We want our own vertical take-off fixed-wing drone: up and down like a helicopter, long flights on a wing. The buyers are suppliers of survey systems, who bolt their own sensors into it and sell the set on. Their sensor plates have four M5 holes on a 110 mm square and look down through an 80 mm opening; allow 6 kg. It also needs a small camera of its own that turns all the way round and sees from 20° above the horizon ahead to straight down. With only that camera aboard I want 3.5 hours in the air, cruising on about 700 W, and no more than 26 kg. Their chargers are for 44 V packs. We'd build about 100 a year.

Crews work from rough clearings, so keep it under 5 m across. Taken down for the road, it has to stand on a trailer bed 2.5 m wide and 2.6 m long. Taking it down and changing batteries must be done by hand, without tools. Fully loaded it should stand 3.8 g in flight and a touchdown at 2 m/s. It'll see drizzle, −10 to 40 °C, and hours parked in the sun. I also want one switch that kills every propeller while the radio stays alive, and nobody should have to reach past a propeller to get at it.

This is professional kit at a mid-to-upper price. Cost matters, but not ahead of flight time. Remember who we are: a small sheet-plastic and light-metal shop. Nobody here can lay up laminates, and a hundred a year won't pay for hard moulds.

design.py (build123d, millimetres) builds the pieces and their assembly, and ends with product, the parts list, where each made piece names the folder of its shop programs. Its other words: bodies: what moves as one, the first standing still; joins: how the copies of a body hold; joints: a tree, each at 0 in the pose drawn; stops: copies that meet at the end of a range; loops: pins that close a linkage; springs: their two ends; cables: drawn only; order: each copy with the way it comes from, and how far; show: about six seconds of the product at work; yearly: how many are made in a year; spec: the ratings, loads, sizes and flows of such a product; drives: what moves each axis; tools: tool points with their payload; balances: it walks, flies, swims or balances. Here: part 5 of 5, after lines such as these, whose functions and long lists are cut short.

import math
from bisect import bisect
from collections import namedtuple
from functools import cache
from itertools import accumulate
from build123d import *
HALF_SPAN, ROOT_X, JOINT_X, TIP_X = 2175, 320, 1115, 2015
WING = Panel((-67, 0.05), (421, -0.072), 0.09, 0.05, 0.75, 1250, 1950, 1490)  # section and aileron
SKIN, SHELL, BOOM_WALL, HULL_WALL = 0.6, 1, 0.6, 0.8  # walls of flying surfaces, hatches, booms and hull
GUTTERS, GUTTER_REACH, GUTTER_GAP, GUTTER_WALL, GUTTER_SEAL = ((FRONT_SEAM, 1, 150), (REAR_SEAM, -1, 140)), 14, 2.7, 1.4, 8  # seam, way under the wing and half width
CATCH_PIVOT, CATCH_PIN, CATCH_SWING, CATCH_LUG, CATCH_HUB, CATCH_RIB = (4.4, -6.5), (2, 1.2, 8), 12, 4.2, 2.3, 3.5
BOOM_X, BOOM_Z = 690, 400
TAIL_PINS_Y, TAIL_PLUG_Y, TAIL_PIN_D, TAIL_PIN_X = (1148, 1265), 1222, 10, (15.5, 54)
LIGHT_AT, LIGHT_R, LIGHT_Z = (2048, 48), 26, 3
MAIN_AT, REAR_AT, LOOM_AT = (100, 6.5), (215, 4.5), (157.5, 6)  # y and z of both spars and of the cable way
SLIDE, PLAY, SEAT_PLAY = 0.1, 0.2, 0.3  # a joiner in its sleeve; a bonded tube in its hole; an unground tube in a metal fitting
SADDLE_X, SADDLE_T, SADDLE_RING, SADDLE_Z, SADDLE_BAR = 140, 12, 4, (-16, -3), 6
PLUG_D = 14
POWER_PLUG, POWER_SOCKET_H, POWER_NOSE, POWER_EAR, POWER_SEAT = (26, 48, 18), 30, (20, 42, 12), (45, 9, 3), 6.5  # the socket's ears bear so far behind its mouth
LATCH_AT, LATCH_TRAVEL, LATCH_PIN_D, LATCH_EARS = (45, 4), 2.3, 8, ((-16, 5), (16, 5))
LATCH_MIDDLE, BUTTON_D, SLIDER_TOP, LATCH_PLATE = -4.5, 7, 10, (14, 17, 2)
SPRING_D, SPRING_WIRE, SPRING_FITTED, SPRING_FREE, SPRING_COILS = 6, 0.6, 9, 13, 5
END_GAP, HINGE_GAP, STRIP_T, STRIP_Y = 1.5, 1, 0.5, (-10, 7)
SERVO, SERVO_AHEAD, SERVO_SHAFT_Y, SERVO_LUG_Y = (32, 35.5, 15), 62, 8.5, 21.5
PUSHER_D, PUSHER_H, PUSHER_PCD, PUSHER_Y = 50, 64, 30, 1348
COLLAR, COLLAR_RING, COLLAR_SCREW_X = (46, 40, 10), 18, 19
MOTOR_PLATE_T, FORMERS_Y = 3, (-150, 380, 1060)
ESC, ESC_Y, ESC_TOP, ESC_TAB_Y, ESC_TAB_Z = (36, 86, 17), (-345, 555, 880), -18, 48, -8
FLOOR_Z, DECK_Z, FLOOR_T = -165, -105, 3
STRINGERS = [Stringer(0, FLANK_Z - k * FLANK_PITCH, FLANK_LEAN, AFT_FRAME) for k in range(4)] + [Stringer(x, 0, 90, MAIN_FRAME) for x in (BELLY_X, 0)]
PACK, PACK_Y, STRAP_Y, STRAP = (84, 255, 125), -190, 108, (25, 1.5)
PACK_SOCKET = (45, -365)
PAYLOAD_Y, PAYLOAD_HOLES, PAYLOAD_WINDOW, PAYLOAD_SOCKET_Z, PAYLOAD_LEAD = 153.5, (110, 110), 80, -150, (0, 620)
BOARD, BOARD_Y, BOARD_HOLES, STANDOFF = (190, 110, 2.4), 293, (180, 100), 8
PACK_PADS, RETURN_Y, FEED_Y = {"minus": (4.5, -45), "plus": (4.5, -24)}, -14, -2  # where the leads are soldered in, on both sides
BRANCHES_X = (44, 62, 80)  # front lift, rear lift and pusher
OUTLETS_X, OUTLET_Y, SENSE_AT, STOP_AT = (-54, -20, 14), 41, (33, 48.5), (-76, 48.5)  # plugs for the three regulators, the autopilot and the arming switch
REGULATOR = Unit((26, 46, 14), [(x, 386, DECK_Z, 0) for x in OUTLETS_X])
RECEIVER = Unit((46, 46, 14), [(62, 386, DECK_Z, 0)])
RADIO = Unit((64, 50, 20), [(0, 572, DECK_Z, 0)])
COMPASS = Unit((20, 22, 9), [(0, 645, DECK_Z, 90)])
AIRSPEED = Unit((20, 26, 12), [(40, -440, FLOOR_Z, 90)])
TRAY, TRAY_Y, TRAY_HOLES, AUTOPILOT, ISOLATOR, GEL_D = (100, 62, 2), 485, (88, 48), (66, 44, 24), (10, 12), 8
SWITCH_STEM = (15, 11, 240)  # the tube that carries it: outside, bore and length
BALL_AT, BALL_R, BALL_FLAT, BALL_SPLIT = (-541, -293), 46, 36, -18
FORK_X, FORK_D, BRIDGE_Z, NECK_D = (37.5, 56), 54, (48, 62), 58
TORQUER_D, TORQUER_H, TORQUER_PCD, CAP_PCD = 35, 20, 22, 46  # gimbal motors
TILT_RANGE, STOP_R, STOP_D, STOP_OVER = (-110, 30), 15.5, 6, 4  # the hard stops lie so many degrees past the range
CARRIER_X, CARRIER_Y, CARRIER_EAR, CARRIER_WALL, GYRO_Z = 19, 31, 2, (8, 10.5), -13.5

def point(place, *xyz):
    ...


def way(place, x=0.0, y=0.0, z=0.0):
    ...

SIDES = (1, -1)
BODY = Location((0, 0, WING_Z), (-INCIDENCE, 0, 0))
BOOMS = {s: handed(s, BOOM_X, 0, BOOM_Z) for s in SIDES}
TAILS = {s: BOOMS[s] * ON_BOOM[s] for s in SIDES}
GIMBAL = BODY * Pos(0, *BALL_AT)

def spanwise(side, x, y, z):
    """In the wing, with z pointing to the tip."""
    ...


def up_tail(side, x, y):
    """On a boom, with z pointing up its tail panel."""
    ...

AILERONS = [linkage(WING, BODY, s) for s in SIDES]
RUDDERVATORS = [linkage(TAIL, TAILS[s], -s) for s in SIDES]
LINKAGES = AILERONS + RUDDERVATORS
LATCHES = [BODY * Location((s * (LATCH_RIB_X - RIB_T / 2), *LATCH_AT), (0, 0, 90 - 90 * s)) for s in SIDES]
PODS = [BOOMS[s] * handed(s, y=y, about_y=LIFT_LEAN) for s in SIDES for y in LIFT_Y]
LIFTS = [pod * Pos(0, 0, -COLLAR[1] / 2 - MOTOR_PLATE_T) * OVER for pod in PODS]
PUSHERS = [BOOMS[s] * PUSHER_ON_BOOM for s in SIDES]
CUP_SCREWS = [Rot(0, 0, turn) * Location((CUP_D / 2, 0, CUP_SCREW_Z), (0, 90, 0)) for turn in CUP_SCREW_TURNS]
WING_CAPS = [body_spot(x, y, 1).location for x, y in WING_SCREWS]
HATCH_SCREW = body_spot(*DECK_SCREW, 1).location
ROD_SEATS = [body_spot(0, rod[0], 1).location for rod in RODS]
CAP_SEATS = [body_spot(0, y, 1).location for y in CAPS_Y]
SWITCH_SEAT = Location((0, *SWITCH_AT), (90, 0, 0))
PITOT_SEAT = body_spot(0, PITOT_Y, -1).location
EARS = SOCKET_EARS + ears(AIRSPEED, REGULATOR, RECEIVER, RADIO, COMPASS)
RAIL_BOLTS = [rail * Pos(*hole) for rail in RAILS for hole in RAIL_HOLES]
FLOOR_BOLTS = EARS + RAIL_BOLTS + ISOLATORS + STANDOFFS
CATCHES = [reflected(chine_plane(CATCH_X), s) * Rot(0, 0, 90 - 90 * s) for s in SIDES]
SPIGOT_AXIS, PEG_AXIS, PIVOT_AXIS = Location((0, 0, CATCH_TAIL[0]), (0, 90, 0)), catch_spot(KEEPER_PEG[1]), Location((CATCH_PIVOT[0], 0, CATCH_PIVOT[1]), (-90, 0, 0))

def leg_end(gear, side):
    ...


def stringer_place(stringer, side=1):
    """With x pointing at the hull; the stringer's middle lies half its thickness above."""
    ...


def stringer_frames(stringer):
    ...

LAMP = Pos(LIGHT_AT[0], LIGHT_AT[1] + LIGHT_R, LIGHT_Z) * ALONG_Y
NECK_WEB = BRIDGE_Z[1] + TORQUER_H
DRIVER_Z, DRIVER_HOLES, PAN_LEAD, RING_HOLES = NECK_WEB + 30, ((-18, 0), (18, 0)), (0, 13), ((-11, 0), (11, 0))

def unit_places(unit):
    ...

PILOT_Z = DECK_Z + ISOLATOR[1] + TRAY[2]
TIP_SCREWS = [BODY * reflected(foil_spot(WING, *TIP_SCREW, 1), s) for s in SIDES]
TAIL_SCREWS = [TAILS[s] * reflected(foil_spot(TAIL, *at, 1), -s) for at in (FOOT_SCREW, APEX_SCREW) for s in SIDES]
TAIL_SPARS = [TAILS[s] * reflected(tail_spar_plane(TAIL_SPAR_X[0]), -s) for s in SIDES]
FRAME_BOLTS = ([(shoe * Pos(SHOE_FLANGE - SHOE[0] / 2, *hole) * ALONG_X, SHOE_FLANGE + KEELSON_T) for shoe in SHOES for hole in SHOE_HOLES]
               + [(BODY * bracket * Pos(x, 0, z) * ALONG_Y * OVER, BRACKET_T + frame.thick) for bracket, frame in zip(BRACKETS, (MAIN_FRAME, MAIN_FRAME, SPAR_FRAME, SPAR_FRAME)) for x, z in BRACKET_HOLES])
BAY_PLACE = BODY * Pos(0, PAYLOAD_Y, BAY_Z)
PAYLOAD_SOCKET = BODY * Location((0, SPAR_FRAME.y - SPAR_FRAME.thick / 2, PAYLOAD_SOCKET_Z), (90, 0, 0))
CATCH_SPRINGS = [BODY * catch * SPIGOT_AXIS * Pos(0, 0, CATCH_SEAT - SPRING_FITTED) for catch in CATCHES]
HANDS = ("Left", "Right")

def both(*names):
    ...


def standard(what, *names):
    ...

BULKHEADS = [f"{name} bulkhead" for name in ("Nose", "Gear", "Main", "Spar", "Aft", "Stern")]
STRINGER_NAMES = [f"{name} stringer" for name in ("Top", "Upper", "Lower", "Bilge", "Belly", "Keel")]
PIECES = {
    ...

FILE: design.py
    **standard("TAPPING 2.2x9.5", "Cover screw"),
    **standard("TAPPING 2.2x6.5", "Servo screw", "Cap screw", "Driver screw", "Face screw", "Carrier screw", "Spigot screw", "Ring screw"),
    **standard("TAPPING 2.9x6.5", "Tail screw"),
    **standard("TAPPING 2.9x9.5", "Tip screw", "Controller screw", "Neck screw", "Shelf screw"),
    **standard("TAPPING 2.9x13", "Latch screw"),
}


def nth(n, *names):
    return [f"{name}-{n}" for name in names]


def run_of(name, first, last):
    return [f"{name}-{k}" for k in range(first, last + 1)]


def batch(name, n, size):
    """The nth set of so many copies."""
    return run_of(name, (n - 1) * size + 1, n * size)


def joined(how, one, *others):
    return [[one, other, how] for other in others]


def paired(how, some, others):
    return [[*pair, how] for pair in zip(some, others)]


def sandwich(skins, cores, tape, tubes, ribs):
    """The glue lines of a panel."""
    return (joined("glue", *skins) + joined("glue", *cores) + joined("glue", tape, *skins, *cores)
            + [join for skin, core in zip(skins, cores) for join in joined("glue", skin, core, *ribs) + joined("glue", core, *tubes, *ribs)])


def put(names, direction=None, travel=40, **more):
    step = {"put": [names] if isinstance(names, str) else names, **more}
    return step if direction is None else {**step, "from": list(direction), "travel": travel}


def moves(*vectors):
    return [list(v) for v in vectors]


def group(name, *steps):
    return {"group": name, "steps": list(steps)}


def joint(name, on, place, axis, kind="hinge", **more):
    return {"name": name, "type": kind, "on": on, "moves": name, "at": list(place.position), "axis": list(way(place, *axis)), **more}


UP, AFT, X, Y, Z = way(BODY, z=1), way(BODY, y=1), Vector(1, 0, 0), Vector(0, 1, 0), Vector(0, 0, 1)
bodies, joins, joints, loops, stops, springs, drives = {"airframe": []}, [], [], [], [], [], []

# ---- Rotors: diagonal ones share their hand, and the front left turns clockwise
# A lift motor gives 0.056 N m an ampere, and hovers the full load with 2.6 N m. A pusher gives 0.05.
# At 20 m/s with the camera alone the drag is 20 N: each pusher takes 0.62 N m at 4300 rpm, and the packs give 700 W. With the full payload: 0.75 N m and 880 W.
ROTORS = [f"{end} {hand} rotor" for hand in ("left", "right") for end in ("front", "rear")]
LIFT_PROPELLERS = ["Clockwise propeller-1", "Anticlockwise propeller-1", "Anticlockwise propeller-2", "Clockwise propeller-2"]
for n, (name, place, propeller) in enumerate(zip(ROTORS, LIFTS, LIFT_PROPELLERS), 1):
    bodies[name] = [*nth(n, "Lift rotor", "Hub washer"), propeller, *batch("Hub screw", n, 4)]
    joints.append(joint(name, "airframe", place * Pos(0, 0, 16), (0, 0, -1)))
    drives.append({"joint": name, "by": nth(n, "Lift stator", "Lift rotor"), "rated": 2.8, "peak": 4.5, "speed": 5500 * 6})
for n, (hand, place) in enumerate(zip(HANDS, PUSHERS), 1):
    name = f"{hand.lower()} pusher"
    bodies[name] = [*nth(n, "Pusher rotor", "Propeller washer", "Propeller nut", "Spinner"), f"{hand} pusher propeller-1"]
    joints.append(joint(name, "airframe", place * Pos(0, 0, 26), (0, 0, -1)))
    drives.append({"joint": name, "by": nth(n, "Pusher stator", "Pusher rotor"), "rated": 1, "peak": 2, "speed": 7500 * 6})

# ---- Outer wings, latches, centre wing, booms and tail
for n, (hand, s) in enumerate(zip(HANDS, SIDES), 1):
    wing, latch, place = f"{hand.lower()} wing", f"{hand.lower()} latch", LATCHES[n - 1]
    root, (top, belly), lens = f"Joint rib-{n}", nth(1, f"{hand} outer top skin", f"{hand} outer belly skin"), ("Red lens-1", "Green lens-1")[n - 1]
    cores, tubes = nth(1, f"{hand} outer top core", f"{hand} outer belly core"), nth(n, "Main joiner", "Rear joiner", "Pin tube", "Outer spar")
    tape = f"{hand} outer nose tape-1"
    bodies[latch] = nth(n, "Latch slider", "Latch plate")
    bodies[wing] = [top, belly, root, *cores, tape, *tubes, lens, f"{hand} wing tip-1", f"{hand} wing servo frame-1", *batch("Spar bush", n, 2), *batch("Servo screw", n, 2), *batch("Cover screw", n, 4),
                    *nth(n, "Latch pin", "Signal plug", "Wing web", "Navigation lamp", "Tip screw", "Aileron hinge", "Servo cover", "Servo")]
    joints.append(joint(latch, "airframe", place * Pos(LATCH_MIDDLE), (0, 0, 1), "slide", range=[0, LATCH_TRAVEL]))
    joints.append(joint(wing, "airframe", spanwise(s, JOINT_X - 100, *MAIN_AT), (0, 0, 1), "slide", range=[0, 260], comes_out=True,
                        after={latch: LATCH_TRAVEL}, holds_by=nth(n, "Latch plate", "Latch pin")))
    stops += [{"joint": latch, "at": at, "between": nth(n, "Latch slider", "Latch housing")} for at in (0, LATCH_TRAVEL)]
    stops.append({"joint": wing, "at": 0, "between": [root, "Main spar-1"]})
    springs.append({"copy": f"Latch spring-{n}", "from": ["airframe", list(point(place, LATCH_MIDDLE, 0, SLIDER_TOP + SPRING_FITTED))], "to": [latch, list(point(place, LATCH_MIDDLE, 0, SLIDER_TOP))]})
    joins += joined("glue", *bodies[latch])
    joins += sandwich((top, belly), cores, tape, tubes, [root, f"Wing web-{n}"]) + joined("glue", belly, f"{hand} wing servo frame-1")
    joins += joined("glue", f"Main joiner-{n}", *batch("Spar bush", n, 2)) + joined("glue", f"Outer spar-{n}", *batch("Spar bush", n, 2))
    joins += joined("glue", root, *tubes[:3], f"Signal plug-{n}") + joined("glue", *nth(n, "Pin tube", "Latch pin"))
    joins += joined("glue", lens, f"{hand} wing tip-1", f"Navigation lamp-{n}")

    ribs, fittings, spars = nth(n, "Root rib", "Latch rib"), [f"Saddle-{n}", *batch("Hard point", n, 2)], nth(1, "Main spar", "Rear spar")
    joins += sandwich(nth(1, "Centre top skin", f"{hand} centre belly skin"), nth(1, f"{hand} centre top core", f"{hand} centre belly core"), f"{hand} centre nose tape-1", spars, ribs)
    joins += [join for spar in spars for join in joined("glue", spar, *ribs, *fittings)] + joined("glue", ribs[-1], f"Signal socket-{n}")

    formers, (top, keel) = nth(n, "Front former", "Middle former", "Rear former"), nth(1, f"{hand} boom top", f"{hand} boom keel")
    fittings, strips = [*batch("Wing collar", n, 2), *batch("Motor collar", n, 4), f"Pusher bush-{n}"], nth(n, *both("seam strip"))
    joins += joined("glue", f"Boom tube-{n}", *formers, *fittings, *batch("Tail collar", n, 2), *batch("Controller cradle", n, 3), f"Plug carrier-{n}")
    joins += paired("glue", batch("Tail collar", n, 2), batch("Tail pin", n, 2))
    joins += paired("glue", sorted(fittings[:2] * 2), batch("Boom sleeve", n, 4))
    joins += joined("glue", top, keel, *strips, *formers, f"Pylon-{n}") + joined("glue", keel, *strips, *formers)

    top, belly, *ends = nth(1, *[f"{hand} tail {name}" for name in ("top skin", "belly skin", "foot", "head")])
    joins += sandwich((top, belly), nth(n, *both("tail core"))[::s], f"Tail nose tape-{n}", [f"Tail spar-{n}"], [f"Tail web-{n}"]) + joined("glue", belly, f"{hand} tail servo frame-1")
    joins += [join for end in ends for join in joined("glue", end, top, belly, f"Tail spar-{n}")]
    joins += joined("glue", ends[0], f"Signal socket-{n + 2}") + joined("glue", f"{hand} boom top-1", f"Signal plug-{n + 2}")
joins += joined("glue", "Back core-1", *nth(1, "Centre top skin", "Main spar", "Rear spar"), *run_of("Antenna plate", 1, 2))
joins += joined("press", "Centre top skin-1", *run_of("Wing cap", 1, 4))
joins += joined("press", "Tail apex-1", *run_of("Apex insert", 1, 4))  # knurled, and set in hot

# ---- Control surfaces: servo arm, rod and horn form a four-bar linkage
SURFACES = [(hand, kind) for kind in ("Aileron", "Ruddervator") for hand in HANDS]
for n, ((hand, kind), link) in enumerate(zip(SURFACES, LINKAGES), 1):
    name, side = f"{hand} {kind}".lower(), HANDS.index(hand) + 1
    on, top, throw = (f"{hand.lower()} wing", f"{hand} outer top skin-1", 20) if kind == "Aileron" else ("airframe", f"{hand} tail top skin-1", 25)
    shell, (skin, strip, rod) = f"{hand} {kind.lower()}-1", nth(side, f"{kind} skin", f"{kind} hinge", f"{kind} rod")
    pivots, cheeks = [nth(2 * n + k, "Link screw", "Link bush") for k in (-1, 0)], batch(f"{kind} rib", side, 2)
    bodies[name], bodies[f"{name} servo"], bodies[f"{name} rod"] = [shell, skin, f"Horn-{n}", *cheeks, *pivots[1]], [f"Servo arm-{n}", *pivots[0]], [rod]
    joins += joined("glue", skin, shell, strip) + joined("glue", strip, top) + [join for cheek in cheeks for join in joined("glue", cheek, skin, shell, f"Horn-{n}")]
    joints.append(joint(name, on, link.horn * Pos(0, 0, -SKIN - STRIP_T / 2), (1, 0, 0), range=[-throw, throw], flexes=strip))
    # Arm and rod take their range from the surface; the servo by itself turns 60 degrees each way
    joints += [joint(f"{name} servo", on, link.shaft, (1, 0, 0)), joint(f"{name} rod", f"{name} servo", link.rod, (1, 0, 0))]
    loops.append({"between": [f"{name} rod", name], "at": list(point(link.horn_end, link.hand * 2.5, 0, 0)), "axis": list(way(link.horn_end, 1))})
    drives.append({"joint": name, "by": nth(n, "Servo", "Servo arm"), "rated": 1.5, "peak": 2.5, "speed": 270})

# ---- Gimbal
bodies["camera pan"] = [*nth(1, "Gimbal fork", "Gimbal rotor", "Slip ring rotor", "Ring sleeve", "Motor cap", "Idler cap", "Idler axle", "Idler inner ring"), "Gimbal stator-2", *run_of("Gimbal motor screw", 5, 12), *run_of("Cap screw", 1, 8)]
bodies["camera tilt"] = [*nth(1, "Camera ball", "Camera face", "Camera carrier", "Daylight camera", "Thermal camera", "Gyro board", "Daylight window", "Idler sleeve", "Idler outer ring", "Spigot screw"),
                         "Gimbal rotor-2", *run_of("Face screw", 1, 2), *run_of("Camera screw", 1, 4), *run_of("Carrier screw", 1, 4)]
joints += [joint("camera pan", "airframe", GIMBAL * Pos(0, 0, NECK_WEB - 8), (0, 0, 1)), joint("camera tilt", "camera pan", GIMBAL, (-1, 0, 0), range=list(TILT_RANGE))]
drives += [{"joint": name, "by": nth(n, "Gimbal stator", "Gimbal rotor"), "rated": 0.06, "peak": 0.15, "speed": 200} for n, name in enumerate(("camera pan", "camera tilt"), 1)]
joins += joined("glue", "Camera face-1", "Daylight window-1") + joined("glue", "Camera ball-1", "Idler sleeve-1") + joined("glue", "Idler cap-1", "Idler axle-1")
joins += joined("press", "Idler sleeve-1", "Idler outer ring-1") + joined("press", "Idler axle-1", "Idler inner ring-1")
joins += joined("press", "Ring sleeve-1", "Slip ring rotor-1", "Gimbal rotor-1")

# ---- Fuselage
FRAMES = nth(1, *BULKHEADS)
joins += joined("glue", "Hull-1", *FRAMES, *nth(1, "Chin frame", "Stem frame", "Switch stem", "Bay frame", "Front seal", "Rear seal"))
joins += joined("glue", "Main floor-1", *FRAMES[:3]) + joined("glue", "Avionics deck-1", *FRAMES[3:]) + joined("glue", "Bay frame-1", *FRAMES[2:4])
joins += joined("glue", "Chin frame-1", "Main floor-1", "Pitot-1") + joined("glue", FRAMES[3], "Signal socket-5") + joined("glue", "Stem frame-1", "Switch stem-1")
for n in (1, 2):
    joins += joined("glue", f"Keelson-{n}", "Main floor-1", *FRAMES[1:3], f"Gear shoe-{n}") + joined("glue", f"Aft keelson-{n}", "Avionics deck-1", *FRAMES[3:5], f"Gear shoe-{n + 2}")
    joins += joined("glue", f"Cheek-{n}", "Hull-1", *FRAMES[2:4], f"Cheek seal-{n}") + joined("glue", f"Socket shelf-{n}", f"Wing bracket-{n}", f"Wing bracket-{n + 2}")
for n in range(1, 5):
    joins += joined("glue", f"Gear shoe-{n}", *batch("Gear nut", n, 2)) + joined("glue", *nth(n, "Wing bracket", "Wing bush"))
STRINGER_COPIES = [(f"{name}-{n}", stringer, s) for name, stringer in zip(STRINGER_NAMES, STRINGERS) for n, s in enumerate(SIDES[:1] if name == "Keel stringer" else SIDES, 1)]
for name, stringer, _ in STRINGER_COPIES:
    joins += joined("glue", name, "Hull-1", *FRAMES[1:1 + len(stringer_frames(stringer))])
joins += joined("glue", "Pane ring-1", "Payload window-1")
joins += joined("press", "Bay frame-1", *run_of("Bay insert", 1, 4))  # knurled, and set in hot
FLOOR_NUTS = {name: [f"Floor nut-{n}" for n, place in enumerate(FLOOR_BOLTS, 1) if abs(place.position.Z - z) < 1] for name, z in (("Main floor-1", FLOOR_Z), ("Avionics deck-1", DECK_Z))}
for name, nuts in FLOOR_NUTS.items():  # driven in, and kept by their prongs
    joins += joined("press", name, *nuts)
joins += joined("glue", FRAMES[0], "Left hatch post-1", "Right hatch post-1") + joined("glue", FRAMES[5], "Rear hatch post-1")
joins += joined("glue", *nth(1, "Battery hatch", "Front tongue", "Front hoop", "Middle hoop")) + joined("glue", *nth(1, "Avionics hatch", "Rear tongue", "Rear hoop", "Deck panel"))
joins += paired("glue", nth(1, "Front tongue", "Rear tongue"), nth(1, "Front gutter seal", "Rear gutter seal"))
joins += joined("glue", "Autopilot tray-1", "Autopilot-1")  # on adhesive foam tape, which peels off
joins += joined("press", "Rear hatch post-1", "Hatch insert-1")  # knurled, and set in hot
for n, (hand, catch, spring) in enumerate(zip(HANDS, CATCHES, CATCH_SPRINGS), 1):
    name, post, (base, lever, keeper, pin) = f"{hand.lower()} catch", f"{hand} hatch post-1", nth(n, "Catch base", "Catch lever", "Catch keeper", "Catch pin")
    bodies[name] = [lever]
    joins += joined("glue", "Hull-1", base, post) + joined("glue", post, base) + joined("glue", "Battery hatch-1", keeper) + joined("press", base, pin)
    joints.append(joint(name, "airframe", BODY * catch * PIVOT_AXIS, (0, 0, 1), range=[0, CATCH_SWING]))
    stops += [{"joint": name, "at": 0, "between": [lever, keeper]}, {"joint": name, "at": CATCH_SWING, "between": [lever, base]}]
    springs.append({"copy": f"Latch spring-{n + 2}", "from": ["airframe", list(spring.position)], "to": [name, list(point(spring, 0, 0, SPRING_FITTED))]})
for n, bow in enumerate(("Front bow-1", "Rear bow-1"), 1):
    joins += joined("glue", bow, *batch("Rubber foot", n, 2)) + joined("tie", f"Battery strap-{n}", "Main floor-1", "Battery-1", "Battery-2")
    joins += joined("press", *nth(n, "Battery plug", "Battery socket"))  # held by its spring contacts, and pulled by hand


# ---- Order of assembly

def surface_steps(n):
    """Control surface, servo and rod, onto a closed panel."""
    (hand, kind), link = SURFACES[n - 1], LINKAGES[n - 1]
    side, down, out, along = HANDS.index(hand) + 1, way(link.hinge, z=-1), way(link.seat, z=-1), way(link.seat, link.hand)
    return [group(f"surface {n}", put(f"{kind} skin-{side}"), put(batch(f"{kind} rib", side, 2), down), put(f"{hand} {kind.lower()}-1", down), put(f"Horn-{n}", down)), put(f"@surface {n}", way(link.hinge, y=1), 120),
            group(f"servo {n}", put(f"Servo cover-{n}"), put(nth(n, "Servo", "Servo arm"), -out), put(batch("Servo screw", n, 2), along)),
            put(f"@servo {n}", out), put(batch("Cover screw", n, 4), out), put(f"{kind} rod-{side}", along, 20),
            *[put(batch(name, n, 2), along, 20) for name in ("Link bush", "Link screw")]]


def outer_wing(n):
    """It cures with both joiners plugged into the centre wing, which sets their spacing"""
    hand, out, lens = HANDS[n - 1], X * SIDES[n - 1], ("Red lens-1", "Green lens-1")[n - 1]
    return group(f"outer wing {n}", put(f"Main joiner-{n}"), put(batch("Spar bush", n, 2), out, 150), put(f"Outer spar-{n}", out, 150), put(f"Joint rib-{n}", -out, 300),
                 put(nth(n, "Rear joiner", "Pin tube", "Signal plug"), -out, 400), put(f"Latch pin-{n}", -out, 300),
                 put(f"{hand} outer belly core-1", -UP, 60), put(f"{hand} outer top core-1", UP, 60), put(f"{hand} outer nose tape-1", -AFT),
                 group(f"wing belly {n}", put(f"{hand} outer belly skin-1"), put([f"Wing web-{n}", f"{hand} wing servo frame-1"], UP, 60)), put(f"@wing belly {n}", -UP, 60),
                 group(f"wing top {n}", put(f"{hand} outer top skin-1"), put(f"Aileron hinge-{n}", -UP)), put(f"@wing top {n}", UP, 60),
                 group(f"tip {n}", put(lens), put(f"Navigation lamp-{n}", AFT), put(f"{hand} wing tip-1", AFT, 80)), put(f"@tip {n}", out, 60),
                 put(f"Tip screw-{n}", way(TIP_SCREWS[n - 1], z=1)), *surface_steps(n))


def tail_panel(n):
    hand, s = HANDS[n - 1], SIDES[n - 1]
    down, over, along = way(TAILS[s], s), way(TAILS[s], z=1), way(TAIL_SPARS[n - 1], z=1)
    upper, lower = nth(n, *both("tail core"))[::s]
    return group(f"tail panel {n}", put(f"{hand} tail foot-1"), put([*batch("Tail pin", n, 2), f"Signal socket-{n + 2}"], down, 50), put(batch("Tail bolt", n, 2), -over),
                 put(f"Tail spar-{n}", along, 60), put(f"{hand} tail head-1", along, 60), put(lower, -over), put(upper, over), put(f"Tail nose tape-{n}", -Y),
                 group(f"tail belly {n}", put(f"{hand} tail belly skin-1"), put([f"Tail web-{n}", f"{hand} tail servo frame-1"], over)), put(f"@tail belly {n}", -over),
                 group(f"tail top {n}", put(f"{hand} tail top skin-1"), put(f"Ruddervator hinge-{n}", -over)), put(f"@tail top {n}", over),
                 *[put(f"Tail screw-{k}", way(TAIL_SCREWS[k - 1], z=1)) for k in (n, n + 2)], *surface_steps(n + 2))


def lift_drive(n):
    down = way(LIFTS[n - 1], z=1)
    motor = [*nth(n, "Lift stator", "Lift winding", "Lift rotor"), *batch("Lift bearing", n, 2)]
    return [group(f"lift motor {n}", put(f"Motor plate-{n}"), put(motor, down), put(batch("Lift motor screw", n, 4), -down)),
            put(f"@lift motor {n}", down, 60), put(batch("Plate screw", n, 4), down)]


def boom(n):
    hand, s = HANDS[n - 1], SIDES[n - 1]
    motor = [*nth(n, "Pusher stator", "Pusher winding", "Pusher rotor"), *batch("Pusher bearing", n, 2)]
    threaded = [*nth(n, "Front former", "Middle former", "Rear former", "Pusher bush"), *batch("Wing collar", n, 2), *batch("Motor collar", n, 4), *batch("Tail collar", n, 2)]
    return group(f"boom {n}", put(f"Boom tube-{n}"), put(threaded, Y, 1950), put(batch("Controller cradle", n, 3), -Z),
                 put(f"Plug carrier-{n}", Z), put([f"Power plug-{n}", *batch("Boom sleeve", n, 4)], Z), put(batch("Shelf screw", n, 2), Z),
                 group(f"keel {n}", put(f"{hand} boom keel-1"), put(nth(n, *both("seam strip")), Z)),
                 put(f"@keel {n}", -Z, 60), put(f"{hand} boom top-1", Z, 60), put(f"Pylon-{n}", Z),
                 put(f"Signal plug-{n + 2}", way(TAILS[s], -s)), put(batch("Motor controller", n, 3), -Z), put(batch("Controller screw", n, 6), -Z),
                 *lift_drive(2 * n - 1), *lift_drive(2 * n),
                 group(f"pusher {n}", put(f"Pusher mount-{n}"), put(motor, Y), put(batch("Pusher motor screw", n, 4), -Y)), put(f"@pusher {n}", Y, 100),
                 *[put(name, way(PUSHERS[n - 1] * screw, z=1)) for name, screw in zip(batch("Mount screw", n, 2), CUP_SCREWS)])


def antenna_base(n, down):
    return [group(f"antenna base {n}", put(f"Antenna plate-{n}"), put(f"Antenna socket-{n}", down), put(f"Antenna nut-{n}", -down)), put(f"@antenna base {n}", down, 70)]


def centre_wing():
    steps = [put("Main spar-1"), put("Saddle-1", X, 1020), put("Saddle-2", -X, 1020), put("Rear spar-1", -X, 2300)]
    for n, (hand, s) in enumerate(zip(HANDS, SIDES), 1):
        steps += [put([*nth(n, "Root rib", "Latch rib"), *batch("Hard point", n, 2)], X * s, 1020), put(batch("Boom insert", n, 4), -Z), put(f"Signal socket-{n}", X * s),
                  group(f"latch {n}", put(f"Latch housing-{n}"), *[put(name, X * s, 20) for name in nth(n, "Latch slider", "Latch plate", "Latch spring")]),
                  put(f"@latch {n}", UP, 60), put(batch("Latch screw", n, 2), X * s), put(f"{hand} centre belly core-1", -UP, 90), put(f"{hand} centre top core-1", UP, 60),
                  put(f"{hand} centre nose tape-1", -AFT), put(f"{hand} centre belly skin-1", -UP, 90),
                  put(f"Power socket-{n}", -Z, 60), put(batch("Connector screw", n, 2), -Z), put(f"Power plug-{n + 2}", -UP), put(batch("Connector screw", n + 2, 2), -UP)]
    return group("centre wing", *steps, put("Back core-1", UP, 60),
                 group("wing back", put("Centre top skin-1"), *[step for n, seat in enumerate(ROD_SEATS, 1) for step in antenna_base(n, way(BODY * seat, z=-1))],
                       *[put(name, way(BODY * seat, z=1)) for name, seat in zip(("Long antenna-1", "Short antenna-1", "Satellite antenna-1", "Satellite antenna-2"), ROD_SEATS + CAP_SEATS)],
                       *[put(f"Panel nut-{n}", way(BODY * seat, z=-1), 70) for n, seat in enumerate(CAP_SEATS, 1)]),
                 put("@wing back", UP, 80))


def gimbal():
    return group("gimbal", put("Gimbal neck-1"), put(nth(1, "Gimbal stator", "Gimbal rotor"), -UP), put(batch("Gimbal motor screw", 1, 4), UP, 80),
                 group("slip ring", put(nth(1, "Slip ring case", "Slip ring rotor")), put("Ring sleeve-1", -UP)), put("@slip ring", UP, 90), put(run_of("Ring screw", 1, 2), UP, 80),
                 put("Gimbal driver-1", UP), put(run_of("Driver screw", 1, 2), UP), put("Gimbal fork-1", -UP), put(batch("Gimbal motor screw", 2, 4), -UP, 100),
                 group("ball", put("Camera ball-1"), put("Idler sleeve-1", -X), put(nth(1, "Idler outer ring", "Idler inner ring"), -X)), put("@ball", -UP, 90),
                 group("tilt motor", put("Motor cap-1"), put(nth(2, "Gimbal stator", "Gimbal rotor"), -X), put(batch("Gimbal motor screw", 3, 4), X)),
                 put("@tilt motor", X), put(batch("Cap screw", 1, 4), X),
                 group("idler", put("Idler cap-1"), put("Idler axle-1", X)), put("@idler", -X), put(batch("Cap screw", 2, 4), -X), put("Spigot screw-1", -AFT),
                 group("cameras", put("Camera carrier-1"), put("Daylight camera-1", UP), put("Thermal camera-1", -AFT), put(batch("Camera screw", 1, 2), -UP), put(batch("Camera screw", 2, 2), AFT),
                       put("Gyro board-1", -UP), put(batch("Carrier screw", 1, 2), -UP)),
                 put("@cameras", -AFT, 70), put(batch("Carrier screw", 2, 2), -AFT), put("Camera face-1", -AFT), put(["Daylight window-1", *run_of("Face screw", 1, 2)], -AFT))


def bolted(n):
    """The two bolts of a shoe or a bracket."""
    head = way(FRAME_BOLTS[2 * n - 1][0], z=1)
    return [put(batch(name, n, 2), head * end, 20) for name, end in (("Frame bolt", 1), ("Frame washer", -1), ("Frame nut", -1))]


def frame_fittings(n):
    return [group(f"shoe {n}", put(f"Gear shoe-{n}"), put(batch("Gear nut", n, 2), UP, 60)), put(f"@shoe {n}", -UP, 70), *bolted(n),
            group(f"bracket {n}", put(f"Wing bracket-{n}"), put(f"Wing bush-{n}", -UP)), put(f"@bracket {n}", UP), *bolted(n + 4)]


def chassis():
    """The socket shelves set the wing bulkheads' spacing before the glue cures."""
    modules = [*nth(1, "Airspeed sensor", "Satellite receiver", "Radio", "Compass"), *run_of("Regulator", 1, 3), *run_of("Battery socket", 1, 2), *run_of("Battery rail", 1, 4)]
    return group("chassis", put("Main floor-1"), put(FLOOR_NUTS["Main floor-1"], -UP), put(["Chin frame-1", *run_of("Keelson", 1, 2)], -UP), put(FRAMES[:3], -UP, 170), put("Bay frame-1", AFT), put(run_of("Bay insert", 1, 4), -UP),
                 put(FRAMES[3], AFT), put("Signal socket-5", AFT), put(run_of("Aft keelson", 1, 2), UP, 130),
                 group("deck", put("Avionics deck-1"), put(FLOOR_NUTS["Avionics deck-1"], -UP)), put("@deck", UP, 110), put(FRAMES[4], -UP, 160), put(FRAMES[5], AFT),
                 *[step for n in range(1, 5) for step in frame_fittings(n)], put(run_of("Socket shelf", 1, 2), UP), put(run_of("Power socket", 3, 4), UP), put(run_of("Shelf screw", 5, 8), UP),
                 *[put(name, way(BODY * stringer_place(stringer, s), 1)) for name, stringer, s in STRINGER_COPIES], put("Cheek-1", X), put("Cheek-2", -X),
                 put(nth(1, "Left hatch post", "Right hatch post", "Rear hatch post"), AFT), put("Hatch insert-1", way(BODY * HATCH_SCREW, z=1)),
                 put(modules + run_of("Isolator", 1, 4) + run_of("Gel mount", 1, 4) + run_of("Standoff", 1, 4), UP), put(run_of("Floor screw", 1, len(EARS + RAIL_BOLTS)), UP),
                 put(nth(1, "Power board", "Autopilot tray", "Gimbal plate"), UP), put(run_of("Pillar screw", 1, 12), UP), put("Autopilot-1", UP))


def hatch_catch(n):
    """Bonded with its lever over the keeper and the hatch pressed home, which sets the catch."""
    out, along = way(BODY * CATCHES[n - 1], 1), way(BODY * CATCHES[n - 1], y=1)
    return [group(f"catch {n}", put(f"Catch base-{n}"), put(f"Latch spring-{n + 2}", out), put(f"Catch lever-{n}", out), put(f"Catch pin-{n}", along)), put(f"@catch {n}", out)]


order = [
    put("Hull-1"), put("Stem frame-1", UP, 100), put("Switch stem-1", -AFT, 120), put("Arming switch-1", way(BODY * SWITCH_SEAT, z=1)),
    chassis(), put("@chassis", UP, 280), put("Pitot-1", way(BODY * PITOT_SEAT, z=1)), put(nth(1, "Front seal", "Rear seal"), UP), put("Cheek seal-1", X), put("Cheek seal-2", -X),
    put(nth(1, "Front bow", "Rear bow"), -UP), put(run_of("Gear washer", 1, 8), -UP), put(run_of("Gear screw", 1, 8), -UP),
    *[put([f"Rubber foot-{n}", f"Rubber foot-{n + 2}"], way(BODY * leg_end(0, s), z=-1)) for n, s in enumerate(SIDES, 1)],
    gimbal(), put("@gimbal", -UP, 80), put(run_of("Neck screw", 1, 4), UP),
    centre_wing(), put("@centre wing", UP, 100), put(run_of("Wing screw", 1, 4), UP, 80), *[put(f"Wing cap-{n}", way(BODY * p, z=1)) for n, p in enumerate(WING_CAPS, 1)],
    *[step for n, s in enumerate(SIDES, 1) for step in (
        boom(n), put(f"@boom {n}", -Z, 60), put(batch("Boom screw", n, 4), -Z, 100),
        tail_panel(n), put(f"@tail panel {n}", way(TAILS[s], -s), 25))],
    group("apex", put("Tail apex-1"), *[put(batch("Apex insert", n, 2), way(TAILS[s], z=-1)) for n, s in enumerate(SIDES, 1)]), put("@apex", Z),
    *[put(batch("Apex screw", n, 2), way(TAILS[s], z=-1)) for n, s in enumerate(SIDES, 1)],
    *[step for n, s in enumerate(SIDES, 1) for step in (
        outer_wing(n), put(f"@outer wing {n}", X * s, 270, aside={name: list(UP * LATCH_TRAVEL) for name in nth(n, "Latch slider", "Latch plate")}))],
    *[put(names, way(LIFTS[n - 1], z=1)) for n, propeller in enumerate(LIFT_PROPELLERS, 1) for names in (propeller, f"Hub washer-{n}", batch("Hub screw", n, 4))],
    put(nth(1, *both("pusher propeller")), Y), *[put(run_of(name, 1, 2), Y) for name in ("Propeller washer", "Propeller nut", "Spinner")],
    *[put(name, path=moves(UP * 30, AFT * -80, UP * 210)) for name in run_of("Battery", 1, 2)], put(run_of("Battery strap", 1, 2), in_place="tied"),
    put(run_of("Battery plug", 1, 2), UP, 160),
    group("tray", put("Payload tray-1"), group("pane", put("Pane ring-1"), put("Payload window-1", UP)), put("@pane", -UP), put(run_of("Pane screw", 1, 4), -UP)), put("@tray", -UP), put(run_of("Tray screw", 1, 4), -UP),
    group("front hatch", put("Battery hatch-1"), put(nth(1, "Front tongue", "Front hoop", "Middle hoop"), -UP), put("Front gutter seal-1", UP),
          *[put(f"Catch keeper-{n}", way(BODY * catch * PEG_AXIS, z=1)) for n, catch in enumerate(CATCHES, 1)]),
    put("@front hatch", path=moves(AFT * -(GUTTER_REACH + 2), UP * 120)), *hatch_catch(1), *hatch_catch(2),
    group("rear hatch", put("Avionics hatch-1"), put(nth(1, "Rear tongue", "Rear hoop"), -UP), put("Rear gutter seal-1", UP), put("Deck panel-1", UP)),
    put("@rear hatch", path=moves(AFT * (GUTTER_REACH + 2), UP * 120)),
    put("Hatch screw-1", way(BODY * HATCH_SCREW, z=1)),
]


def spin(lift, push):
    """So many turns of the lift rotors and of the pushers, each its own way round."""
    return {**{name: 360 * lift * hand for name, hand in zip(ROTORS, (-1, 1, 1, -1))}, "left pusher": 360 * push, "right pusher": -360 * push}


def steer(roll, left, right, pan, tilt):
    return {"left aileron": roll, "right aileron": -roll, "left ruddervator": left, "right ruddervator": right, "camera pan": pan, "camera tilt": tilt}


show = [{"move": {**spin(3, 0), **steer(0, 0, 0, 0, -90)}, "seconds": 1.5, "steady": True},
        {"move": {**spin(5.25, 3), **steer(0, 25, 25, 60, -30)}, "seconds": 1.5, "steady": True},
        {"move": {**spin(5.25, 6), **steer(20, 25, -25, 180, -50)}, "seconds": 1.2, "steady": True},
        {"move": {**spin(5.25, 9), **steer(-20, -25, 25, 300, 20)}, "seconds": 1.2, "steady": True},
        {"move": {**spin(7, 11), **steer(0, 0, 0, 360, 0)}, "seconds": 1.2, "steady": True}]


# ---- Cables
# Each is laced to the tubes and frames that it passes, ends in a keyed plug or a plated hole, and is laid before its shell is closed.

def lead(d, colour, place, *corners, side=1, body="airframe"):
    """A cable through the corners, which are rounded. A Vector is a place in the product; side -1 mirrors the others."""
    points = [c if isinstance(c, Vector) else point(place, side * c[0], *c[1:]) for c in corners]
    ways = [(b - a).normalized() for a, b in zip(points, points[1:])]
    through = [(points[0], ways[0])]
    for k, (before, after) in enumerate(zip(ways, ways[1:]), 1):
        room = min((points[k] - points[k + i]).length * (0.95 if k + i in (0, len(ways)) else 0.49) for i in SIDES)
        reach = min(room, d * (2 + 5 * math.tan(math.radians(before.get_angle(after) / 2))))
        through += [(points[k] - before * reach, before), (points[k] + after * reach, after)]
    return {"d": d, "finish": f"{colour} rubber", "through": [[body, list(p), list(w)] for p, w in [*through, (points[-1], ways[-1])]]}


def with_return(cable, aside):
    """The cable, and its black return core beside it."""
    shift = aside * (cable["d"] + 0.1)
    return [cable, {**cable, "finish": "black rubber", "through": [[body, list(Vector(p) + shift), w] for body, p, w in cable["through"]]}]


AWG_6, AWG_10, AWG_12, AWG_14, PAIR, LOOM, SIGNAL, COAX, RIBBON = 8, 4.9, 4.2, 3.2, 3.6, 4.5, 2.2, 2.5, 1.4
BOARD_TOP, PILOT_SIDE, POWER_LANE, SIGNAL_LANE = DECK_Z + STANDOFF + BOARD[2], PILOT_Z + 8, 22.6, 26.6
BRANCH_WIRES, PACK_LANE = (AWG_10, AWG_10, AWG_12), 91


def socket(unit, end, across=0.0, out=0.0, n=0):
    """A module's socket at its front (-1) or rear end (1), or a point so far out from it."""
    return point(unit_places(unit)[n], across, end * (unit.size[1] / 2 + 1 + out), unit.size[2] - 4.5)

def servo_inlet(link, out=0.0):
    return point(link.shaft, -link.hand * (5 + SERVO[0] + out), -SERVO_SHAFT_Y - 8, 4)


def side_cables(side):
    """From a pack through the power board, and from the autopilot, to a boom and an outer wing."""
    (x, y), front, link, duct = PACK_SOCKET, PACK_Y - PACK[1] / 2, AILERONS[SIDES.index(side)], LOOM_AT[0]
    inboard, outboard, boom, runs = SADDLE_X - POWER_PLUG[1] / 2, SADDLE_X + POWER_PLUG[1] / 2, BOOM_X - POWER_PLUG[0] / 2, []
    for tier, (pole, colour, off) in enumerate((("minus", "black", -6), ("plus", "red", 6))):
        (px, py), (low, high) = (PACK_PADS[pole][0], BOARD_Y + PACK_PADS[pole][1]), (z + tier * (AWG_6 + PLAY) for z in (FLOOR_Z + 9, -66))
        runs += [(AWG_6, colour, (x, front, -74 - off), (x, y + off, -74 - off), (x, y + off, FLOOR_Z + 48)),
                 (AWG_6, colour, (x + 7, y + off, low), (PACK_LANE, y + off, low), (PACK_LANE, 110 - 4 * tier, low), (PACK_LANE, 185 - 4 * tier, high), (PACK_LANE, py, high), (px, py, high), (px, py, BOARD_TOP))]
    for k, (lane, d) in enumerate(zip(BRANCHES_X, BRANCH_WIRES), -1):
        track = duct + k * (AWG_10 + PLAY)
        for colour, pad, below, above in (("black", RETURN_Y, -36, -5), ("red", FEED_Y, -30.5, 0.2)):
            runs += [(d, colour, (lane, BOARD_Y + pad, BOARD_TOP), (lane, BOARD_Y + pad, below), (lane, track, below), (inboard, track, below)),
                     (d, colour, (outboard, track, above), (boom, track, above + 3))]
    runs += [(LOOM, "grey", (AUTOPILOT[0] / 2, TRAY_Y, PILOT_SIDE), (70, TRAY_Y, PILOT_SIDE), (70, 340, -24), (70, duct, -24), (inboard, duct, -24)),
             (LOOM, "grey", (outboard, duct - 2.5, 5.2), (boom, duct - 2.5, 8.2)),
             (LOOM, "grey", (outboard, duct + 2.5, 5.2), (BOOM_X - 90, duct + 2.5, 8.2), (BOOM_X - 25, duct, 14.5), (BOOM_X + 25, duct, 14.5), (BOOM_X + 90, *LOOM_AT), (JOINT_X - 14.2, *LOOM_AT))]
    outer = [(SIGNAL, "grey", (JOINT_X + 13.8, duct + 3, 6), (WING.horn - 80, duct + 3, 6), servo_inlet(link, 15), servo_inlet(link)),
             (SIGNAL, "red", (JOINT_X + 13.8, duct - 3, 6), (WING.horn - 80, duct - 3, 9), (WING.horn + 80, duct - 3, 9), (WING.end, *LOOM_AT), (LIGHT_AT[0], *LOOM_AT), tuple(point(LAMP, 0, 0, 6)))]
    return ([lead(d, colour, BODY, *corners, side=side) for d, colour, *corners in runs]
            + [core for d, colour, *corners in outer for core in with_return(lead(d, colour, BODY, *corners, side=side, body=f"{HANDS[side < 0].lower()} wing"), -UP)])


def boom_cables(side):
    """From the plug along the top of the tube to three controllers and their motors, and up the tail."""
    n, runs = SIDES.index(side), []

    def round_tube(x, lane, y, heading, reach, end_x, end_z):
        """From the lane at y round the tube to the level of a controller, 60 further on."""
        wall = math.copysign(reach, x)
        return (x, y, lane), (wall * 0.85, y + heading * 16, lane - 5), (wall, y + heading * 30, 2), (wall * 0.9, y + heading * 44, -14), (end_x, y + heading * 60, end_z)

    def from_plug(x, lane, heading):
        return x, LOOM_AT[0] + heading * POWER_PLUG[1] / 2, lane

    for y, track, d in zip(ESC_Y, (7.5, 7.5, 2.5), BRANCH_WIRES):
        heading = math.copysign(1, y)
        inlet = y - heading * ESC[1] / 2
        for x, colour in ((track, "red"), (-track, "black")):
            end_x = math.copysign(13, x)
            runs.append((d, colour, from_plug(x, POWER_LANE, heading), *round_tube(x, POWER_LANE, inlet - heading * 72, heading, 19, end_x, -23), (end_x, inlet, -23)))
        runs.append((SIGNAL, "grey", from_plug(track, SIGNAL_LANE, heading), *round_tube(track, SIGNAL_LANE, inlet - heading * 78, heading, 23.5, 10, -30), (10, inlet, -30)))
    for y, pod in zip(ESC_Y, PODS[2 * n:2 * n + 2]):
        heading = math.copysign(1, y)
        outlet, base = y + heading * ESC[1] / 2, -COLLAR[1] / 2 - MOTOR_PLATE_T - 3.3
        for d, colour, x, to in ((AWG_10, "blue", -15, -7.5), (AWG_10, "yellow", -10, -2.5), (AWG_10, "orange", 10, 2.5), (SIGNAL, "grey", 14.5, 6.5)):
            runs.append((d, colour, (x, outlet, -28), (x, outlet + heading * 16, -28), point(pod, side * to, -heading * 66, base), point(pod, side * to, -heading * math.sqrt(30 ** 2 - to * to), base)))
    outlet = ESC_Y[2] + ESC[1] / 2
    for colour, x, track, late, reach, z in (("blue", -12, -1, 0, 19, -24), ("yellow", 14, 3, 0, 19, -23), ("orange", 10, 7, 22, 21, -30)):
        over = math.sqrt(23.9 ** 2 - track * track)
        runs.append((AWG_14, colour, (x, outlet, z), *round_tube(track, POWER_LANE, outlet + 78 + late, -1, reach, x, z)[::-1], (track, 1280, POWER_LANE), (track, 1305, over), (track, PUSHER_Y, over)))
    plug, link = BOOMS[side] * up_tail(side, 23, TAIL_PLUG_Y), RUDDERVATORS[n]
    runs += [(PAIR, "grey", from_plug(-6, SIGNAL_LANE, 1), (-6, 1160, SIGNAL_LANE), point(plug, 0, -25, 0), point(plug, 0, -PLUG_D / 2, 0)),
             (PAIR, "grey", point(plug, 0, 0, 24), point(plug, 0, 0, 70), servo_inlet(link, 22), servo_inlet(link))]
    return [lead(d, colour, BOOMS[side], *corners, side=side) for d, colour, *corners in runs]


def avionics_cables():
    front, back, flank = TRAY_Y - AUTOPILOT[1] / 2, TRAY_Y + AUTOPILOT[1] / 2, AUTOPILOT[0] / 2
    runs = [(PAIR, "red", (x, BOARD_Y + OUTLET_Y, BOARD_TOP + PAIR / 2), socket(REGULATOR, -1, out=7, n=n) + UP * 2.3, socket(REGULATOR, -1, n=n) + UP * 1.5) for n, x in enumerate(OUTLETS_X)]
    for d, colour, unit, n, x in ((PAIR, "red", REGULATOR, 1, -20), (PAIR, "red", REGULATOR, 2, 4), (PAIR, "grey", RECEIVER, 0, 27)):
        runs.append((d, colour, socket(unit, 1, n=n), socket(unit, 1, out=14, n=n), (x, front - 14, PILOT_SIDE), (x, front, PILOT_SIDE)))
    runs += [(SIGNAL, "grey", (SENSE_AT[0], BOARD_Y + SENSE_AT[1], BOARD_TOP + SIGNAL / 2), (SENSE_AT[0], 410, BOARD_TOP + SIGNAL / 2), (18, front - 14, PILOT_SIDE), (18, front, PILOT_SIDE)),
             (PAIR, "red", socket(REGULATOR, 1, 4), socket(REGULATOR, 1, 4, 14), (-58, 440, DECK_Z + 5), (-58, 518, DECK_Z + 5), socket(RADIO, -1, -10, 16), socket(RADIO, -1, -10)),
             (SIGNAL, "grey", (0, back, PILOT_SIDE), (0, back + 14, PILOT_SIDE), socket(RADIO, -1, out=14), socket(RADIO, -1)),
             (SIGNAL, "grey", (24, back, PILOT_SIDE), (24, back + 14, PILOT_SIDE), (38, 540, DECK_Z + 4.5), socket(COMPASS, -1, out=26), socket(COMPASS, -1)),
             (SIGNAL, "grey", (flank, TRAY_Y - 17, PILOT_SIDE - 5), (101, TRAY_Y - 17, PILOT_SIDE - 5), (101, -330, PILOT_SIDE), socket(AIRSPEED, -1, out=16), socket(AIRSPEED, -1)),
             (PAIR, "red", (STOP_AT[0], BOARD_Y + STOP_AT[1], BOARD_TOP), (STOP_AT[0], BOARD_Y + STOP_AT[1], -66), (-104, 300, -66), (-104, -330, -66), (-60, -470, -110), *[point(BODY * SWITCH_SEAT, 0, 0, z) for z in (-SWITCH_STEM[2] - 32, -20)]),
             (LOOM, "grey", point(PAYLOAD_SOCKET, 0, 0, -14), (0, 560, PAYLOAD_SOCKET_Z), (*PAYLOAD_LEAD, -130), (*PAYLOAD_LEAD, DECK_Z + RADIO.size[2] - 4.5), socket(RADIO, 1)),
             (LOOM, "white", socket(AIRSPEED, 1), socket(AIRSPEED, 1, out=20), (22, -490, -140), (22, -560, -140), *[point(BODY * PITOT_SEAT, 0, 0, z) for z in (-36, -10)])]
    for d, colour, x, z, start in ((PAIR, "red", -4, -84, [socket(REGULATOR, 1, -4), socket(REGULATOR, 1, -4, 16), (-99, 416, -90)]),
                                   (LOOM, "grey", 4, -72, [socket(RADIO, -1, -22), socket(RADIO, -1, -22, 16), (-85, 500, -72), (-102, 420, -72)])):
        runs.append((d, colour, *start, (-102, 230, z), (-102, -330, z), (x, BALL_AT[0], z - 40), (x, BALL_AT[0], BALL_AT[1] + DRIVER_Z + 6)))
    for seat, across, z in zip(ROD_SEATS, (12, 22), (-22, -10)):
        runs.append((COAX, "black", socket(RADIO, -1, across), socket(RADIO, -1, across, 14), (across, 470, z), (across, seat.position.Y + 40, z), (0, seat.position.Y, z), point(BODY * seat, 0, 0, -16)))
    for seat, across, z in zip(CAP_SEATS, (-10, 10), (-44, -4)):
        x = RECEIVER.places[0][0] + across
        runs.append((COAX, "black", socket(RECEIVER, -1, across), socket(RECEIVER, -1, across, 11), (x - 10, 351, z), *[(-8, 290, z)] * (z < -10), (0, seat.position.Y, z), point(BODY * seat, 0, 0, -10)))
    return [lead(d, colour, BODY, *corners) for d, colour, *corners in runs]


def gimbal_cables():
    arm, duct, ring = sum(FORK_X) / 2, BRIDGE_Z[0] + 4, NECK_WEB - 16
    down_arm = [(0.8, -RIBBON / 2, ring), (0.8, -RIBBON / 2, duct - 1), (32, 0, duct + 2), (arm, 0, duct - 13)]
    cameras = lead(RIBBON, "grey", GIMBAL, *down_arm, (arm + 4, -RIBBON / 2, 0), (16.5, -RIBBON / 2, 0), side=-1, body="camera pan")
    cameras["through"][-1][0] = "camera tilt"
    return [lead(RIBBON, "grey", GIMBAL, (0, 10, DRIVER_Z), (*PAN_LEAD, NECK_WEB + 10), (*PAN_LEAD, NECK_WEB)), lead(PAIR, "grey", GIMBAL, (0, 0, DRIVER_Z), (0, 0, NECK_WEB + 20)),
            *with_return(lead(RIBBON, "grey", GIMBAL, *down_arm, (FORK_X[1] - 4.5, 0, TORQUER_D / 2), body="camera pan"), AFT), *with_return(cameras, AFT),
            *[core for corners in (((0, 28, 0), (0, 36, 0), (0, 36, GYRO_Z - 3.5), (0, 30, GYRO_Z - 3.5)), ((0, 16, GYRO_Z - 3.5), (0, CARRIER_WALL[0], GYRO_Z - 3.5)))
              for core in with_return(lead(RIBBON, "grey", GIMBAL, *corners, body="camera tilt"), X)]]


# 44 V, 145 A in hover at full load, 400 A with all six motors at their peak: each pack by a 200 A plug and a 6 AWG pair to the power board.
#   Every controller has its own fuse there and its own pair, through the connectors at the wing's root and over the boom: 100 A and 10 AWG for lift (80 A peak), 60 A and 12 AWG for cruise (40 A peak).
#   Each controller feeds its motor by three phase wires, 10 AWG for lift and 14 AWG for cruise; a lift motor returns its parking sensor on a fourth lead. Commands come from the autopilot in the boom looms.
# 12 V, 5 A, Regulator-1: gimbal driver and radio, and by the radio's loom the payload's socket. The driver runs the pan motor and encoder, and through the slip ring the tilt motor, its encoder,
#   the daylight camera and the gyro board. That board's converter gives the thermal camera its 5 V.
# 8 V, 8 A, Regulator-2: the autopilot's servo rail; by the wing looms to aileron servos and lamps, by the boom looms to the ruddervator servos.
# 5 V, 2 A, Regulator-3: autopilot, and from it satellite receiver, compass and airspeed sensor.
# The arming switch ahead of the nose is the stop: it feeds the gates of the transistors in all six controllers' return. Open, or with its lead broken, the drives are dead and the avionics stay on.
cables = [cable for side in SIDES for cable in side_cables(side) + boom_cables(side)] + avionics_cables() + gimbal_cables()

loads = [{"on": "Lift stator-1", "newtons": 150, "way": list(way(LIFTS[0], z=-1)), "at": list(LIFTS[0].position)},
         {"on": "Payload tray-1", "newtons": 225, "way": list(-UP), "at": list(BAY_PLACE.position)},
         {"on": "Outer spar-1", "newtons": 295, "way": list(UP), "at": list(point(BODY, 1580, *MAIN_AT))}]

product = {
    "name": "VTOL fixed-wing UAV",
    "yearly": 100,
    "pieces": PIECES, "bodies": bodies, "joins": joins, "joints": joints, "loops": loops, "stops": stops, "springs": springs,
    "drives": drives, "cables": cables, "order": order, "show": show,
    "balances": True,
    "tools": [{"on": "Payload tray-1", "at": list(BAY_PLACE.position), "payload_kg": 6}],
    "spec": {"size": [2 * HALF_SPAN, 2338, None], "grams": 25850, "volts": 44, "watts": 700, "run_hours": 3.5, "loads": loads},
}
